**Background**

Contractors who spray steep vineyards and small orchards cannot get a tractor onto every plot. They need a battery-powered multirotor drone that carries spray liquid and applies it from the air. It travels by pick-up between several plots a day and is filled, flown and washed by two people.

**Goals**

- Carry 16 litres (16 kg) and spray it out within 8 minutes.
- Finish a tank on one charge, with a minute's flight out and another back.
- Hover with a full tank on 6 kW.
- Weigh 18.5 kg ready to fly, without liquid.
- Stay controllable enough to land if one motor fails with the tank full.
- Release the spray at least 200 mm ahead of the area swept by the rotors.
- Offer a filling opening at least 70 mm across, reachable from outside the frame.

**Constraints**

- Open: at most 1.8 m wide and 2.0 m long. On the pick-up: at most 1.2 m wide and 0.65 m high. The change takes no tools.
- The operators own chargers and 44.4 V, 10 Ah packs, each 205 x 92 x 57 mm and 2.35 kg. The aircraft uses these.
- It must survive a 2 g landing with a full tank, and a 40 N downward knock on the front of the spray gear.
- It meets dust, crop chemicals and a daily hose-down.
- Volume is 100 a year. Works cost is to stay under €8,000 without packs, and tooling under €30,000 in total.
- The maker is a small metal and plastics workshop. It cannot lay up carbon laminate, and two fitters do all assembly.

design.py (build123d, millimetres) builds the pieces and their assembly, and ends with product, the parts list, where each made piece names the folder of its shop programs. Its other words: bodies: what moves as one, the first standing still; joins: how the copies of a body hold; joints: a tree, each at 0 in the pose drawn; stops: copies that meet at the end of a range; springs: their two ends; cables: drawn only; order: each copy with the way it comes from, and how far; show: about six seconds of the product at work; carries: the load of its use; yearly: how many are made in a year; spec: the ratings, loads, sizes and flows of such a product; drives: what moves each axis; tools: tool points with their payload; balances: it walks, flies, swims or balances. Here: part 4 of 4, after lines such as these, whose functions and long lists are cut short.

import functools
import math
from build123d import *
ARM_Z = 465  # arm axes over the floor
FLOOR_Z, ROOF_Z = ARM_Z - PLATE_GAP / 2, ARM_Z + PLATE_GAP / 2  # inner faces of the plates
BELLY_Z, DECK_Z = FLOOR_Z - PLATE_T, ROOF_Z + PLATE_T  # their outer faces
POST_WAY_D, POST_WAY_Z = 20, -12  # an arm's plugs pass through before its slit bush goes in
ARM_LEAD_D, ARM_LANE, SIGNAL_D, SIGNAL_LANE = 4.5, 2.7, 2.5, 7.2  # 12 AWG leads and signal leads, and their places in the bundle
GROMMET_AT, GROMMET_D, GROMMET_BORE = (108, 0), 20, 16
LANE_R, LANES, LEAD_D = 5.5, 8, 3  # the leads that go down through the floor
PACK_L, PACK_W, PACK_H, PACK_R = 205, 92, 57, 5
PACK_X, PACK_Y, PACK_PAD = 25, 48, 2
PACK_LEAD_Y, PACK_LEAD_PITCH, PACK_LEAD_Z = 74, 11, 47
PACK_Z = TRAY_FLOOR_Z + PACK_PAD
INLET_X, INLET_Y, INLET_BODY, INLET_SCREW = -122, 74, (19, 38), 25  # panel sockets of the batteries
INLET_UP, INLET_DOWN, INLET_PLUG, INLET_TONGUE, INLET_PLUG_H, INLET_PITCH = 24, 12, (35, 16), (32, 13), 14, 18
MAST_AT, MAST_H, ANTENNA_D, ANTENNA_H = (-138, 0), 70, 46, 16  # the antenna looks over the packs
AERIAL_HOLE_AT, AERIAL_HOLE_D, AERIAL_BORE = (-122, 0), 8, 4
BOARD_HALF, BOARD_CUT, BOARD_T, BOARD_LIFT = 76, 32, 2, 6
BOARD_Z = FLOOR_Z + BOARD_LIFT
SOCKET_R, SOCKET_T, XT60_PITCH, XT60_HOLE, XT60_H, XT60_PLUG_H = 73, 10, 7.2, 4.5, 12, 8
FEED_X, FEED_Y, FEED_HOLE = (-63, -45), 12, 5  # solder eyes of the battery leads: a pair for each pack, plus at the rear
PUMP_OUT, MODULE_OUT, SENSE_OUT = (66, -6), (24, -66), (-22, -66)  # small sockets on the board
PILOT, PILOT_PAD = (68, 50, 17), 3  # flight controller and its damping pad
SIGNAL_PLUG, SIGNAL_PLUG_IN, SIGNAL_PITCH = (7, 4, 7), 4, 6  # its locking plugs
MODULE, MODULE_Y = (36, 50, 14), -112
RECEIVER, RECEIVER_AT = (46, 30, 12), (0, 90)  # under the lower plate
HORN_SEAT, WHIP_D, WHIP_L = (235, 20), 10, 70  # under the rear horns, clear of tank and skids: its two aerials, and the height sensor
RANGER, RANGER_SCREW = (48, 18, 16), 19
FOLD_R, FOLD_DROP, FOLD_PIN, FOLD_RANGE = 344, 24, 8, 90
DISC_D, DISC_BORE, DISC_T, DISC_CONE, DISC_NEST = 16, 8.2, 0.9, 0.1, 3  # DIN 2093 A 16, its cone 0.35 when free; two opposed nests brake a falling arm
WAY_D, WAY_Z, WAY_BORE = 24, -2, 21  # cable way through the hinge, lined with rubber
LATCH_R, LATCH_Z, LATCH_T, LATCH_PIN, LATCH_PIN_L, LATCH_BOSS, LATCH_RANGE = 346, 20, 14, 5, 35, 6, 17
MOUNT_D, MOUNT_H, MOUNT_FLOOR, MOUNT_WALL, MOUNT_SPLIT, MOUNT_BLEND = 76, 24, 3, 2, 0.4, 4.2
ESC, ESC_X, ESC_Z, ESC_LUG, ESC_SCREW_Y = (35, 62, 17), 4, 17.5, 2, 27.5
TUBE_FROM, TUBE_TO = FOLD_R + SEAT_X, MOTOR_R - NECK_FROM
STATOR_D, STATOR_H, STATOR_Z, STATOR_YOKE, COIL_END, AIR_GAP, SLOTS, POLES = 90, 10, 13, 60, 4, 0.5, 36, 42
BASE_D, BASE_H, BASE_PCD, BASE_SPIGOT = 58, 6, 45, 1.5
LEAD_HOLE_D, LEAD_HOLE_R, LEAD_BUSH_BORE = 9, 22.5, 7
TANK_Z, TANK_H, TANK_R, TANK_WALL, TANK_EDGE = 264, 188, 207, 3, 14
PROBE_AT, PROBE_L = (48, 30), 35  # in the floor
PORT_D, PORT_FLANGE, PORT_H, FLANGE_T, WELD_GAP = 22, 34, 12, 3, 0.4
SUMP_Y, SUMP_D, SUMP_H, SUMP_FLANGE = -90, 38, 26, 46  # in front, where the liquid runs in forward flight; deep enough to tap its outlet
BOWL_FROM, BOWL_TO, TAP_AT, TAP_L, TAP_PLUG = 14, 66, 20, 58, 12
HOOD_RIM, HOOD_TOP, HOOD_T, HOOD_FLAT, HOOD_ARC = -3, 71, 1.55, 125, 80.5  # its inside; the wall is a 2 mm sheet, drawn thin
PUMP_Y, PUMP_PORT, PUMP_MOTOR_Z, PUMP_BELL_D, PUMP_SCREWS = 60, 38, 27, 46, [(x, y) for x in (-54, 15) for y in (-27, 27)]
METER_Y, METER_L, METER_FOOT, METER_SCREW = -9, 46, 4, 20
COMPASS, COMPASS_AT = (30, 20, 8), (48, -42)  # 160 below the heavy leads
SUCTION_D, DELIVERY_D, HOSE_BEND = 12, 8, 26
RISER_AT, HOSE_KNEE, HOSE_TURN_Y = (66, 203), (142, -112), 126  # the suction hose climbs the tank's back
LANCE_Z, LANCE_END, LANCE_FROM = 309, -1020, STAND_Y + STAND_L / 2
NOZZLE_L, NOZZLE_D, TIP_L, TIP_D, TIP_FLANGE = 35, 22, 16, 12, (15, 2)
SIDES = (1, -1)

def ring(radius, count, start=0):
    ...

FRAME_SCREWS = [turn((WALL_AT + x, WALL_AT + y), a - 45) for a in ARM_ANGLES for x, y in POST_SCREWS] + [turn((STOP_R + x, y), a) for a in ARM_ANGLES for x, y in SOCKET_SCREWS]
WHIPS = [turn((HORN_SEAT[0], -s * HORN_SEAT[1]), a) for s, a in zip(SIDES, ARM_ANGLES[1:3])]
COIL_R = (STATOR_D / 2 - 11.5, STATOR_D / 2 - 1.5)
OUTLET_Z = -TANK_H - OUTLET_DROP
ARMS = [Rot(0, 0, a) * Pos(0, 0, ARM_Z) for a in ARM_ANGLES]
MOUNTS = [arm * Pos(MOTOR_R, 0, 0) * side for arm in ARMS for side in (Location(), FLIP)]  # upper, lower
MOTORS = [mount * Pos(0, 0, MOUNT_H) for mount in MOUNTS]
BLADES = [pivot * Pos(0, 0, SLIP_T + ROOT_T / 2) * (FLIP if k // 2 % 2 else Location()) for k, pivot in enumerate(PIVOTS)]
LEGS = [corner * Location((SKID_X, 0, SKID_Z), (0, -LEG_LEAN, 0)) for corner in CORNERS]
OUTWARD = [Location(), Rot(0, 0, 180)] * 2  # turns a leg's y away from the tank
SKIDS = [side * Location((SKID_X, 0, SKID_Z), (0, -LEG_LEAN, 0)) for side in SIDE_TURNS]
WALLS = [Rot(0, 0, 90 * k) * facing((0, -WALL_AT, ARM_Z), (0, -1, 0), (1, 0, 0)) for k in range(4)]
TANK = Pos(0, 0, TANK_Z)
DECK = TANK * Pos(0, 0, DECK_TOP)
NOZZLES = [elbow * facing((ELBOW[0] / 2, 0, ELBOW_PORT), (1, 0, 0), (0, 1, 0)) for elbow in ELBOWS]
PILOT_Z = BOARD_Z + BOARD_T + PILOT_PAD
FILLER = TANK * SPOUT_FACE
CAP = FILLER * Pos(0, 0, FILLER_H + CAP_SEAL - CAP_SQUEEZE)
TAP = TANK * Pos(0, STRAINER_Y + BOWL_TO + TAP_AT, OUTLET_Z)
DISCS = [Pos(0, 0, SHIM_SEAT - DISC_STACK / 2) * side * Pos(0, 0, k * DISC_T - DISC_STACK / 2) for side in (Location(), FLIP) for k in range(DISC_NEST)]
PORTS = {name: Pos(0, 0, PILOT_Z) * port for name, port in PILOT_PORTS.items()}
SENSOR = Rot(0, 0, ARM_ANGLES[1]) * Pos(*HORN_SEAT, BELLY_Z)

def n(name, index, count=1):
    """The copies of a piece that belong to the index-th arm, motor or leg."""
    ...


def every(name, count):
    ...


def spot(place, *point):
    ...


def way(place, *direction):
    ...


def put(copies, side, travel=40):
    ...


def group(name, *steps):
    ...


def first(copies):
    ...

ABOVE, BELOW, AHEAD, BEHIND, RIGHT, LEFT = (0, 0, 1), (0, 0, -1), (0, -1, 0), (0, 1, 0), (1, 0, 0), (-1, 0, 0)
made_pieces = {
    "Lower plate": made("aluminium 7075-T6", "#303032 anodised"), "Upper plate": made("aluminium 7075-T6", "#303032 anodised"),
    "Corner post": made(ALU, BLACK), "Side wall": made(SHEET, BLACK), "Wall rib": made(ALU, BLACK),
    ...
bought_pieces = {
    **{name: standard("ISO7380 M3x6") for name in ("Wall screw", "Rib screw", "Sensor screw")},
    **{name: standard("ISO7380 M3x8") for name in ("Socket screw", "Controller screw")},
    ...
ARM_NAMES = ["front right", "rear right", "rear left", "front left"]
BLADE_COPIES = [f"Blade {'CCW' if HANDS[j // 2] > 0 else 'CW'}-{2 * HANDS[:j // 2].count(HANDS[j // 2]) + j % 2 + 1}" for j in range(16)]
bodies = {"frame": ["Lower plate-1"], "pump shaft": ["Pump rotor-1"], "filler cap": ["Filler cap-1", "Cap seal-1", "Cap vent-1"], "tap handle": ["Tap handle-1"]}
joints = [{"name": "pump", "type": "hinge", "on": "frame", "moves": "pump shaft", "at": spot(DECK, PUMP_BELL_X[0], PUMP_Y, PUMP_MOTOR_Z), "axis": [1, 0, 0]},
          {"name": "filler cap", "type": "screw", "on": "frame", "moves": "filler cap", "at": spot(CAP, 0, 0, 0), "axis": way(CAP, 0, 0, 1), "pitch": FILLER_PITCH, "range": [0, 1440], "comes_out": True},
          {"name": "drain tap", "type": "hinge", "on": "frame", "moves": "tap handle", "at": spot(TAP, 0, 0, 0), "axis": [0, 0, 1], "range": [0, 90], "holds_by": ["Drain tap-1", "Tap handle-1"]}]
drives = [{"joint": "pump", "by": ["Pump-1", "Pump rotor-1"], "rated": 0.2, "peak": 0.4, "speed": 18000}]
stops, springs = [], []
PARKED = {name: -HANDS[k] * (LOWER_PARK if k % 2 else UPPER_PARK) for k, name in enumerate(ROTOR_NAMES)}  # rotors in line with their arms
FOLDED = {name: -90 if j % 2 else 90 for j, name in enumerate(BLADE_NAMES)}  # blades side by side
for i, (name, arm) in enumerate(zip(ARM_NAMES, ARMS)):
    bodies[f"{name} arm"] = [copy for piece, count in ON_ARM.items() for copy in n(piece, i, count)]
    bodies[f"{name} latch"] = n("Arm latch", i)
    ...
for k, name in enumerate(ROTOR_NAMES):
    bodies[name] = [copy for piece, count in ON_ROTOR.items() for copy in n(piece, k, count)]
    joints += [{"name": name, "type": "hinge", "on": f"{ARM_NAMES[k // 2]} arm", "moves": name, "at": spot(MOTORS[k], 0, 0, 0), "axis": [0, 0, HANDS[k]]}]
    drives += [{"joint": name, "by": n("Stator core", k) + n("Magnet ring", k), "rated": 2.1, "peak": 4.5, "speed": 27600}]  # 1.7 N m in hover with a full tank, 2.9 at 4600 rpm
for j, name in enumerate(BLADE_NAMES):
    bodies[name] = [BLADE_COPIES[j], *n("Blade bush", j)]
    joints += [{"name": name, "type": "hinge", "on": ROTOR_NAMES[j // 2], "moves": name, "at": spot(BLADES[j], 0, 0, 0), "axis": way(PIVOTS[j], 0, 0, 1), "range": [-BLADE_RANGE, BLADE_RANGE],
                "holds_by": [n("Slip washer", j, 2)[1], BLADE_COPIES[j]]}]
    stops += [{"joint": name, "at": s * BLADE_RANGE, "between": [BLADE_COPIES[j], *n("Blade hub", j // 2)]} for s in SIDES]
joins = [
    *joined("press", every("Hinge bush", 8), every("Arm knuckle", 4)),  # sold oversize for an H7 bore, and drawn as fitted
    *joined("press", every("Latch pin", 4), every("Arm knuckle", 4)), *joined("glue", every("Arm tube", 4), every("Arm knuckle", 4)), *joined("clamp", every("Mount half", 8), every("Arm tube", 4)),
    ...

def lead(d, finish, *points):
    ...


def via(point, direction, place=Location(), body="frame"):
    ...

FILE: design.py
def along_arm(i, side, lift):
    """The way from a corner post to a motor mount. An arch in the socket and waves in the tube give 33 of slack; folding takes 26."""
    arm, out, moving = ARMS[i], (1, 0, 0), f"{ARM_NAMES[i]} arm"
    return [*[via((r, side, z + lift), out, arm) for r, z in ((170, POST_WAY_Z), (198, POST_WAY_Z), (238, -18), (288, 16), (328, WAY_Z))],
            *[via((r, side, z + lift), out, arm, moving) for r, z in ((TUBE_FROM + 3, WAY_Z), (410, 9), (450, -9), (490, 9), (530, -9), (TUBE_TO - 10, 0))]]


def from_port(name):
    return via((0, 0, SIGNAL_PLUG[2] - SIGNAL_PLUG_IN), ABOVE, PORTS[name])


def through_floor(k, low=TANK_Z + HOOD_TOP - 6):
    """The k-th lane down through the grommets."""
    x, y = ring(LANE_R, LANES)[k]
    return [via((GROMMET_AT[0] - 20, 2 * y, PORT_Z + 12 + x), (1, 0, 0)), *[via((GROMMET_AT[0] + x, GROMMET_AT[1] + y, z), BELOW) for z in (FLOOR_Z + 6, low)]]


# Supply rails
#   44.4 V (50.4 V full), 888 Wh: two 12S packs side by side, each good for 250 A, with its own fuse, 8 AWG pair and plug; the plugs are the isolator.
#     With the drives' losses, hover takes 58 A empty and 135 A with a full tank, 68 A a plug. Full thrust, 63 kg at 4600 rpm against 37 at take-off,
#     takes 350 A for seconds, and all motors at their peak torque 490 A, 245 A a plug. A tank sprayed in 6.7 min, with a minute out and one back, takes 70% of the charge.
#     Eight speed controllers, 44 A each at full thrust and 61 A at most: XT60 sockets J1 to J8 behind the 60 A fuses F3 to F10, so that a fault costs one rotor only;
#     12 AWG pairs through post, socket, knuckle and tube; three phase leads on to each stator.
#     Pump, 1.5 A: socket J11 behind fuse F1, down through both grommets.   Power module, 0.4 A: socket J12 behind fuse F2.
#   5 V, 3 A: from the power module to the flight controller, which feeds receiver, antenna, compass, flow meter, level probe and height sensor by their signal leads.
#   Signals at the flight controller: one lead to each speed controller, which reports its current, one to the pump's driver, and one from the board's voltage divider on J13.
#   Stop: the transmitter's switch cuts the motors, and each controller stops when its signal fails.
RED, DARK, GREY = "red rubber", "black rubber", "dark grey rubber"
PLUG_TOP, PORT_Z, HEADER_Z = BOARD_Z + BOARD_T + XT60_H + XT60_PLUG_H - ARM_Z, PILOT_Z + PILOT[2] / 2, BOARD_Z + BOARD_T + 4
ESC_FACE, ESC_LEAD_Z = ESC_X - ESC[0] / 2, 6
cables = []
for k, mount_place in enumerate(MOUNTS):
    i, s, moving = k // 2, -1 if k % 2 else 1, f"{ARM_NAMES[k // 2]} arm"
    for pole in SIDES:
        pin = s * SOCKET_T + pole * XT60_PITCH / 2
        cables += [lead(ARM_LEAD_D, RED if pole < 0 else DARK, via((SOCKET_R, pin, PLUG_TOP), ABOVE, ARMS[i]), via((SOCKET_R + 16, pin, PLUG_TOP + 16), (1, 0, 0), ARMS[i]),
                        *along_arm(i, s * ARM_LANE, pole * ARM_LANE), via((ESC_FACE, s * pole * 9, ESC_LEAD_Z), (1, 0, 0), mount_place, moving))]
    cables += [lead(SIGNAL_D, GREY, from_port(f"motor {k + 1}"), via((SOCKET_R, s * 1.4, PLUG_TOP + 6), (1, 0, 0), ARMS[i]), *along_arm(i, s * SIGNAL_LANE, 0),
                    via((ESC_FACE, 15, ESC_LEAD_Z), (1, 0, 0), mount_place, moving))]
    for x, y in ring(1.75, 3):
        cables += [lead(3, DARK, via((ESC_FACE, 2 * y, ESC_LEAD_Z), (-1, 0, 0), mount_place, moving), via((x - LEAD_HOLE_R, y, MOUNT_H - 5), ABOVE, mount_place, moving),
                        via((x - LEAD_HOLE_R, y, MOUNT_H + BASE_H), ABOVE, mount_place, moving), via((-COIL_R[0], 2 * y, MOUNT_H + STATOR_Z - 2), (-1, 0, 0), mount_place, moving))]
INLET_LOW, INLET_TOP = ROOF_Z - INLET_DOWN, DECK_Z + INLET_UP + INLET_PLUG_H
for s, eye_x in zip(SIDES, FEED_X):
    for pole in SIDES:
        y, colour = s * (INLET_Y + pole * INLET_PITCH / 2), RED if pole > 0 else DARK
        cables += [lead(6, colour, via((PACK_X - PACK_L / 2, s * (PACK_LEAD_Y + pole * PACK_LEAD_PITCH / 2), PACK_Z + PACK_LEAD_Z), (-1, 0, 0)), via((INLET_X + 21, y, INLET_TOP + 21), (-1, 0, 0)),
                        via((INLET_X, y, INLET_TOP), BELOW)),
                   lead(6, colour, via((INLET_X, y, INLET_LOW), BELOW), via((INLET_X + 14, y - s * 14, INLET_LOW - 20), (1, -s, 0)),
                        via((eye_x - 14, pole * FEED_Y + s * 14, BOARD_Z + 24 - 3 * s), (1, -s, 0)), via((eye_x, pole * FEED_Y, BOARD_Z + BOARD_T), BELOW))]
MODULE_PORT, UNDER_Z = Pos(0, MODULE_Y + MODULE[0] / 2 - 1, FLOOR_Z + MODULE[2] / 2), BELLY_Z - 16
PROBE_LEAD_X, PROBE_LEAD_Z = RISER_AT[0] + (SUCTION_D + LEAD_D) / 2 + 0.5, -TANK_H - PORT_H - 10
cables += [
    *[lead(LEAD_D, finish, start, *through_floor(k), via((100, 44, z), (-1, 2, 0), DECK), via((22, PUMP_Y + 12, z), (-1, 0, 0), DECK)) for finish, start, k, z in (
        (RED, via((PUMP_OUT[0], PUMP_OUT[1] + 2, HEADER_Z), ABOVE), 4, 14), (DARK, via((PUMP_OUT[0], PUMP_OUT[1] - 2, HEADER_Z), ABOVE), 5, 18), (GREY, from_port("pump"), 3, 22))],
    lead(LEAD_D, GREY, from_port("meter"), *through_floor(6), via((80, METER_Y, LANCE_Z), (-1, 0, 0)), via((14, METER_Y, LANCE_Z), (-1, 0, 0))),
    lead(LEAD_D, GREY, from_port("compass"), *through_floor(7), via((96, -26, 12), (-1, -1, -0.5), DECK), via((COMPASS_AT[0] + COMPASS[0] / 2, COMPASS_AT[1] + 4, 4), (-1, 0, 0), DECK)),
    lead(LEAD_D, GREY, from_port("probe"), *through_floor(0), via((112, 24, LANCE_Z), (0, 1, 0)), via((PROBE_LEAD_X, RISER_AT[1] - 2 * HOSE_BEND, LANCE_Z), (0, 1, 0)),
         *[via((PROBE_LEAD_X, y, z), heading, TANK) for y, z, heading in ((RISER_AT[1] - HOSE_BEND, LANCE_Z - TANK_Z, (0, 1, 0)), (RISER_AT[1], LANCE_Z - TANK_Z - HOSE_BEND, BELOW),
                                                                          (RISER_AT[1], HOSE_KNEE[1] + 8, BELOW), (HOSE_KNEE[0] - 14, OUTLET_Z, AHEAD))],
         via((PROBE_AT[0], PROBE_AT[1] + 7, PROBE_LEAD_Z), AHEAD, TANK)),  # beside the suction hose
    lead(LEAD_D, GREY, from_port("height"), *through_floor(1, BELLY_Z - 3), via((114, 22, UNDER_Z), (0, 1, 0)), via((120, 130, UNDER_Z), (0, 1, 0)), via((-RANGER[0] / 2, 0, -10), (1, 0, 0), SENSOR)),
    lead(LEAD_D, GREY, from_port("receiver"), *through_floor(2, BELLY_Z - 3), via((96, 18, UNDER_Z), (-1, 1, 0)), via((24, 52, UNDER_Z + 4), (-1, 0.2, 0)),
         via((RECEIVER_AT[0], RECEIVER_AT[1] - RECEIVER[1] / 2 + 1, BELLY_Z - RECEIVER[2] / 2), (0, 1, 0))),
    *[lead(2, DARK, via((s * RECEIVER[0] / 2, RECEIVER_AT[1], BELLY_Z - 6), (s, 0, 0)), via((s * 124, 98, BELLY_Z - 6), (s, 0.6, 0)), via((x - s * WHIP_D / 2, y, BELLY_Z - 11), (s, 0, 0)))
      for s, (x, y) in zip(SIDES, WHIPS)],  # aerials
    *[lead(2, finish, via((MODULE_OUT[0] + dx, MODULE_OUT[1], HEADER_Z), ABOVE), via((MODULE_OUT[0] + dx - 2, MODULE_OUT[1] - 9, HEADER_Z + 11), AHEAD), via((14 + dx, 0, 0), AHEAD, MODULE_PORT))
      for finish, dx in ((RED, -2), (DARK, 2))],
    lead(LEAD_D, GREY, from_port("supply"), via((0, -62, PORT_Z), AHEAD), via((0, 0, 0), AHEAD, MODULE_PORT)),
    lead(2, GREY, from_port("voltage"), via((SENSE_OUT[0], SENSE_OUT[1] + 10, HEADER_Z + 11), AHEAD), via((*SENSE_OUT, HEADER_Z), BELOW)),
    lead(4, DARK, from_port("antenna"), *[via((x, y, ROOF_Z - drop), heading) for x, y, drop, heading in (
        (-84, 0, 31, LEFT), (-116, 22, 38, (-1, 1, 0)), (-138, 10, 40, AHEAD), (-112, -26, 38, RIGHT), (-92, -14, 28, BEHIND), (AERIAL_HOLE_AT[0] + 16, 0, 19, LEFT))],
         via((*AERIAL_HOLE_AT, ROOF_Z - 3), ABOVE), via((*AERIAL_HOLE_AT, DECK_Z + MAST_H), ABOVE)),  # its loop lets the roof be lifted to reach the plug
]


def motor_steps(k):
    """One motor on its mount half. Its screws go in with thread locker."""
    up, down = way(MOTORS[k], 0, 0, 1), way(MOTORS[k], 0, 0, -1)
    low, high = ([n("Bearing outer ring", k, 2)[j], n("Bearing inner ring", k, 2)[j]] for j in (0, 1))
    return [group(f"bell {k + 1}", first(n("Motor bell", k)), put(n("Motor shaft", k), up, 70), put(n("Magnet ring", k), down, 50)),
            group(f"motor {k + 1}", first(n("Motor base", k)), put(high, down, 50), put(n("Bearing spacer", k), down), put(n("Shaft sleeve", k) + n("Preload washer", k), down), put(low, down),
                  put(n("Stator core", k) + n("Stator windings", k), up), put([f"@bell {k + 1}"], up, 60), put(n("Shaft washer", k), down), put(n("Shaft screw", k), down)),
            group(f"drive {k + 1}", first(n("Mount half", k)), put([f"@motor {k + 1}"], up), put(n("Base screw", k, 4) + n("Lead bush", k), down), put(n("Speed controller", k), down), put(n("Controller screw", k, 2), down))]


def arm_steps(i):
    """An arm is built on the bench; its plugs are fed through socket and post as it is offered up."""
    arm = ARMS[i]
    out, left, right = way(arm, 1, 0, 0), way(arm, 0, 1, 0), way(arm, 0, -1, 0)
    discs = n("Hinge disc", i, len(DISCS))
    pairs = lambda name, count=1: [put(n(name, 2 * i, count), ABOVE), put(n(name, 2 * i + 1, count), BELOW)]
    return [*motor_steps(2 * i), *motor_steps(2 * i + 1),
            group(f"arm {i + 1}", first(n("Arm knuckle", i)), put(n("Hinge bush", 2 * i), left), put(n("Hinge bush", 2 * i + 1), right), put(n("Knuckle liner", i), out, 75), put(n("Arm tube", i), out),
                  *pairs("Knuckle rivet"), *pairs("Mount rivet"), put([f"@drive {2 * i + 1}"], ABOVE), put([f"@drive {2 * i + 2}"], BELOW), *pairs("Clamp screw", 2)),
            put([f"@arm {i + 1}"], out), put(n("Hinge sleeve", i), left), *[put([disc], left) for disc in discs[:DISC_NEST] + discs[DISC_NEST:][::-1]],
            put(n("Hinge shim", i), left), put(n("Hinge pin", i), left, 80), put(n("Hinge washer", i), right), put(n("Hinge nut", i), right),
            put(n("Latch spring", i), ABOVE), put(n("Arm latch", i), ABOVE), put(n("Latch pin", i), left)]


def rotor_steps(k):
    """One rotor is built on the bench from two blades paired by weight, is balanced, and is screwed to its motor."""
    up, down, washers = way(MOTORS[k], 0, 0, 1), way(MOTORS[k], 0, 0, -1), n("Slip washer", k, 4)
    blades = [group(f"blade {j + 1}", first([BLADE_COPIES[j]]), put(n("Blade bush", j), up)) for j in (2 * k, 2 * k + 1)]
    stack = (washers[::2], *[["@" + blade["group"]] for blade in blades], washers[1::2], n("Hub plate", k), n("Drag washer", k, 2), n("Blade pivot", k, 2))
    return [*blades, group(f"rotor {k + 1}", first(n("Blade hub", k)), *[put(copies, up) for copies in stack], put(n("Pivot washer", k, 2), down), put(n("Pivot nut", k, 2), down)),
            put([f"@rotor {k + 1}"], up), put(n("Hub screw", k, 4), up)]


def leg_steps(i):
    place, turned_out = LEGS[i], LEGS[i] * OUTWARD[i]
    return [put(n("Leg", i), way(place, 0, 0, -1), 380), put(n("Leg bolt", 2 * i), way(turned_out, 0, 1, 0)), put(n("Leg nut", 2 * i), way(turned_out, 0, -1, 0), 12), put(n("Collar bolt", i), way(turned_out, 0, 1, 0))]


def skid_steps(side):
    place = SKIDS[side]
    ends = [way(place, 0, t, 0) for t in SIDES]
    return [group(f"skid {side + 1}", first(n("Skid", side)), *[put(n(name, 2 * side + j), ends[j], 220) for name in ("Skid tee", "Skid plug") for j in (0, 1)],
                  put(n("Skid bolt", side, 2), way(place, 1, 0, 0)), put(n("Skid nut", side, 2), way(place, -1, 0, 0))),
            put([f"@skid {side + 1}"], way(place, 0, 0, -1), 60),
            *[put(n(name, 2 * i + 1), way(LEGS[i] * OUTWARD[i], 0, s, 0)) for i in (2 * side, 2 * side + 1) for name, s in (("Leg bolt", 1), ("Leg nut", -1))]]


order = [
    *[group(f"yoke {j + 1}", first(n("Leg brace", j)), put(n("Leg bracket", right), (1, 0, 0)), put(n("Leg bracket", left), (-1, 0, 0)), put(n("Bracket insert", right, 2) + n("Bracket insert", left, 2), ABOVE))
      for j, (right, left) in enumerate(((0, 3), (1, 2)))],
    group("board", first(["Power board-1"]), put(every("Motor socket", 8), ABOVE), put(["Controller pad-1"], ABOVE), put(["Flight controller-1"], ABOVE)),
    *[group(f"inlet {j + 1}", first(n("Battery socket", j)), put(n("Socket post", j, 2), BELOW), put(n("Socket seal", j), ABOVE)) for j in (0, 1)],
    group("roof", first(["Upper plate-1"]), put(n("Wall seal", 0, 4), BELOW), put(["Antenna grommet-1"], ABOVE), put(["Antenna mast-1"], ABOVE), put(["Mast screw-1"], BELOW),
          put(["Satellite antenna-1"], ABOVE), put(every("Tray spacer", 4), ABOVE), put(["Battery tray-1"], ABOVE), put(every("Tray screw", 4), ABOVE), put(every("Tray nut", 4), BELOW),
          put(every("Tray rod", 2), ABOVE), put(n("Rod screw", 0, 2), BEHIND), put(n("Rod screw", 1, 2), AHEAD)),
    group("stand", first(["Lance stand-1"]), put(["Stand insert-1"], ABOVE)),
    group("meter", first(["Flow meter-1"]), put(["Link hose-1"], BEHIND), put(["Pump-1", "Pump rotor-1"], BEHIND)),
    group("rear bridge", first(["Tank clamp-1"]), put(["Clamp insert-1", "Clamp insert-4"], AHEAD)),
    group("front bridge", first(["Tank yoke-1"]), put(["Clamp insert-2", "Clamp insert-3"], BEHIND)),
    group("plate", first(["Pump plate-1"]), put(every("Clinch nut", 6), BELOW)),
    group("deck", first(["Deck beam-1"]), put(["@rear bridge"], BEHIND), put(["@front bridge"], AHEAD), put(["@stand"], ABOVE), put([*every("Beam bolt", 2), "Stand bolt-1"], RIGHT, 50),
          put(every("Beam nut", 3), LEFT), put(["@plate"], ABOVE), put(every("Deck rivet", 3), ABOVE), put(every("Deck spacer", 4), ABOVE), put(every("Hood pillar", 4), ABOVE),
          put(every("Pillar nut", 4), BELOW), put(["Compass-1"], ABOVE)),
    group("strainer", first(["Line strainer-1", "Strainer bowl-1"]), put(["Drain tap-1", "Tap handle-1"], BEHIND)),
    group("cap", first(["Filler cap-1"]), put(["Cap vent-1"], way(CAP, 0, 0, 1)), put(["Cap seal-1"], way(CAP, 0, 0, -1))),
    group("nozzles", first(["Lance head-1"]), put(["Nozzle bar-1"], RIGHT, 80),
          *[put(n(name, j), (s, 0, 0)) for j, s in enumerate(SIDES) for name in ("Nozzle elbow", "Nozzle body", "Nozzle tip", "Nozzle cap")], put(every("Elbow plug", 2), BELOW),
          put(["Lance fitting-1"], BEHIND), put(["Lance hose-1"], BEHIND)),
    group("lance", first(["Lance tube-1"]), put(["Lance holder-1"], BEHIND, 160), put(["@nozzles"], AHEAD, 1000), put(["Head screw-1"], RIGHT), put(["Head screw-2"], LEFT)),
    group("sprayer", first(["Tank-1"]), put(n("Tank insert", 0, 8), ABOVE), put(n("Tank insert", 4, 2), BELOW),
          put(["Filler neck-1"], way(FILLER, 0, 0, 1)), put(["Tank port-1", "Tank sump-1"], BELOW), put(["Level probe-1"], BELOW),
          put(["Sump fitting-1"], BEHIND), put(["Sump hose-1"], BEHIND), put(["@strainer"], BEHIND), put(every("Strainer screw", 2), BELOW),
          put(["@deck"], ABOVE, 120), put(every("Tank washer", 8), ABOVE), put(every("Tank screw", 8), ABOVE), put(["Tank hood-1"], ABOVE, 120), put(["Hood grommet-1"], ABOVE),
          {"put": ["@meter"], "path": [[38, 0, 0], [0, 0, 60]]},  # through the hatch, as in service
          put(every("Deck screw", 2) + every("Foot screw", 4), ABOVE, 60), {"put": ["Suction hose-1"], "in_place": "threaded"},
          put(["@lance"], AHEAD, 220), put(["Lance screw-1"], ABOVE), put(["Hood lid-1"], ABOVE), put(every("Hood screw", 4), ABOVE)),
    first(["Lower plate-1"]), put(["Box breather-1"], ABOVE), put(every("Corner post", 4) + every("Arm socket", 4), ABOVE), put(every("Lower plate screw", len(FRAME_SCREWS)), BELOW), put(n("Wall seal", 1, 4), ABOVE, 60),
    *[put(n("Socket liner", i), way(arm, -1, 0, 0), 15) for i, arm in enumerate(ARMS)],
    put(["@yoke 1"], BELOW), put(["@yoke 2"], BELOW), put(every("Bracket screw", 8), ABOVE), put(every("Board spacer", 4), ABOVE), put(["@board"], ABOVE),
    put(every("Board screw", 4), ABOVE), put(every("Board nut", 4), BELOW), put(["@inlet 1"], ABOVE), put(["@inlet 2"], ABOVE), put(every("Socket screw", 4), BELOW), put(["Power module-1"], ABOVE),
    put(["Receiver-1", "Height sensor-1", *every("Radio aerial", 2)], BELOW), put(every("Sensor screw", 2) + every("Aerial screw", 2), ABOVE),
    put(["@sprayer"], BELOW, 100), *[step for i in range(4) for step in leg_steps(i)], *skid_steps(0), *skid_steps(1), put(every("Skid sole", 4), BELOW), put(["Frame grommet-1"], ABOVE),
    *[step for i in range(4) for step in arm_steps(i)], put(every("Motor plug", 8), ABOVE), *[put(n("Signal plug", k), way(port, 0, 0, 1), 6) for k, port in enumerate(PORTS.values())],
    *[put(n("Post bush", i), way(arm, 1, 0, 0), 15) for i, arm in enumerate(ARMS)],
    *[group(f"wall {k + 1}", first(n("Wall rib", k)), put(n("Side wall", k), way(place, 0, 0, 1)), put(n("Rib screw", k, 4), way(place, 0, 0, 1))) for k, place in enumerate(WALLS)],
    *[put(copies, way(place, 0, 0, 1)) for k, place in enumerate(WALLS) for copies in ([f"@wall {k + 1}"], n("Wall screw", k, 4))],
    put(["@roof"], ABOVE), put(every("Upper plate screw", len(FRAME_SCREWS)), ABOVE), *[step for k in range(8) for step in rotor_steps(k)],
    put(["Filler basket-1"], way(FILLER, 0, 0, 1), 70), put(["@cap"], way(FILLER, 0, 0, 1)),
    put(every("Battery pad", 2), ABOVE, 60), put(every("Battery", 2), ABOVE, 80), {"put": every("Battery strap", 2), "in_place": "tied"}, put(every("Battery plug", 2), ABOVE),
]

product = {
    "name": "Coaxial crop-spraying drone",
    "yearly": 100,
    "pieces": {**{name: {"folder": name.lower().replace(" ", "_"), **piece} for name, piece in made_pieces.items()}, **bought_pieces},
    "bodies": bodies, "joins": joins, "joints": joints, "stops": stops, "springs": springs, "drives": drives, "cables": cables, "order": order,
    "balances": True,
    "tools": [{"on": "Tank-1", "at": [0, 0, TANK_Z - TANK_H / 2], "payload_kg": 16}],
    "carries": [{"on": ["Tank-1"], "newtons": 160}],
    "show": [
        {"move": {"pump": 2160, **{name: 1440 + angle for name, angle in PARKED.items()}}, "seconds": 3.5, "steady": True},
        {"move": FOLDED, "seconds": 0.8},
        {"move": {f"{name} latch": LATCH_RANGE for name in ARM_NAMES}, "seconds": 0.3},
        {"move": {f"{name} fold": FOLD_RANGE for name in ARM_NAMES}, "seconds": 1.4}],
    "spec": {
        "grams": 18500,
        "volts": 44.4, "watts": 6000,  # in hover with a full tank
        "loads": [{"on": "Motor base-1", "newtons": 160, "way": [0, 0, 1]},  # full thrust of a pair of rotors, the same on every arm
                  {"on": BLADE_COPIES[0], "newtons": 2060, "way": way(BLADES[0], 1, 0, 0), "at": spot(BLADES[0], 112, 0, 0)},  # a blade's pull at 4600 rpm
                  {"on": "Lance head-1", "newtons": 40, "way": [0, 0, -1]}],  # a knock
        "flows": [{"of": "water", "bar": 3, "in": spot(TANK, 0, SUMP_Y, OUTLET_Z), "out": spot(NOZZLES[0], 0, 0, NOZZLE_L), "bore": 5},
                  {"of": "water", "bar": 0.02, "in": spot(TANK, 0, SUMP_Y, OUTLET_Z), "out": spot(TAP, 0, TAP_L - TAP_AT - 2, 0), "open": {"drain tap": 90}, "shut": {"drain tap": 0}, "bore": 6}],
    },
}
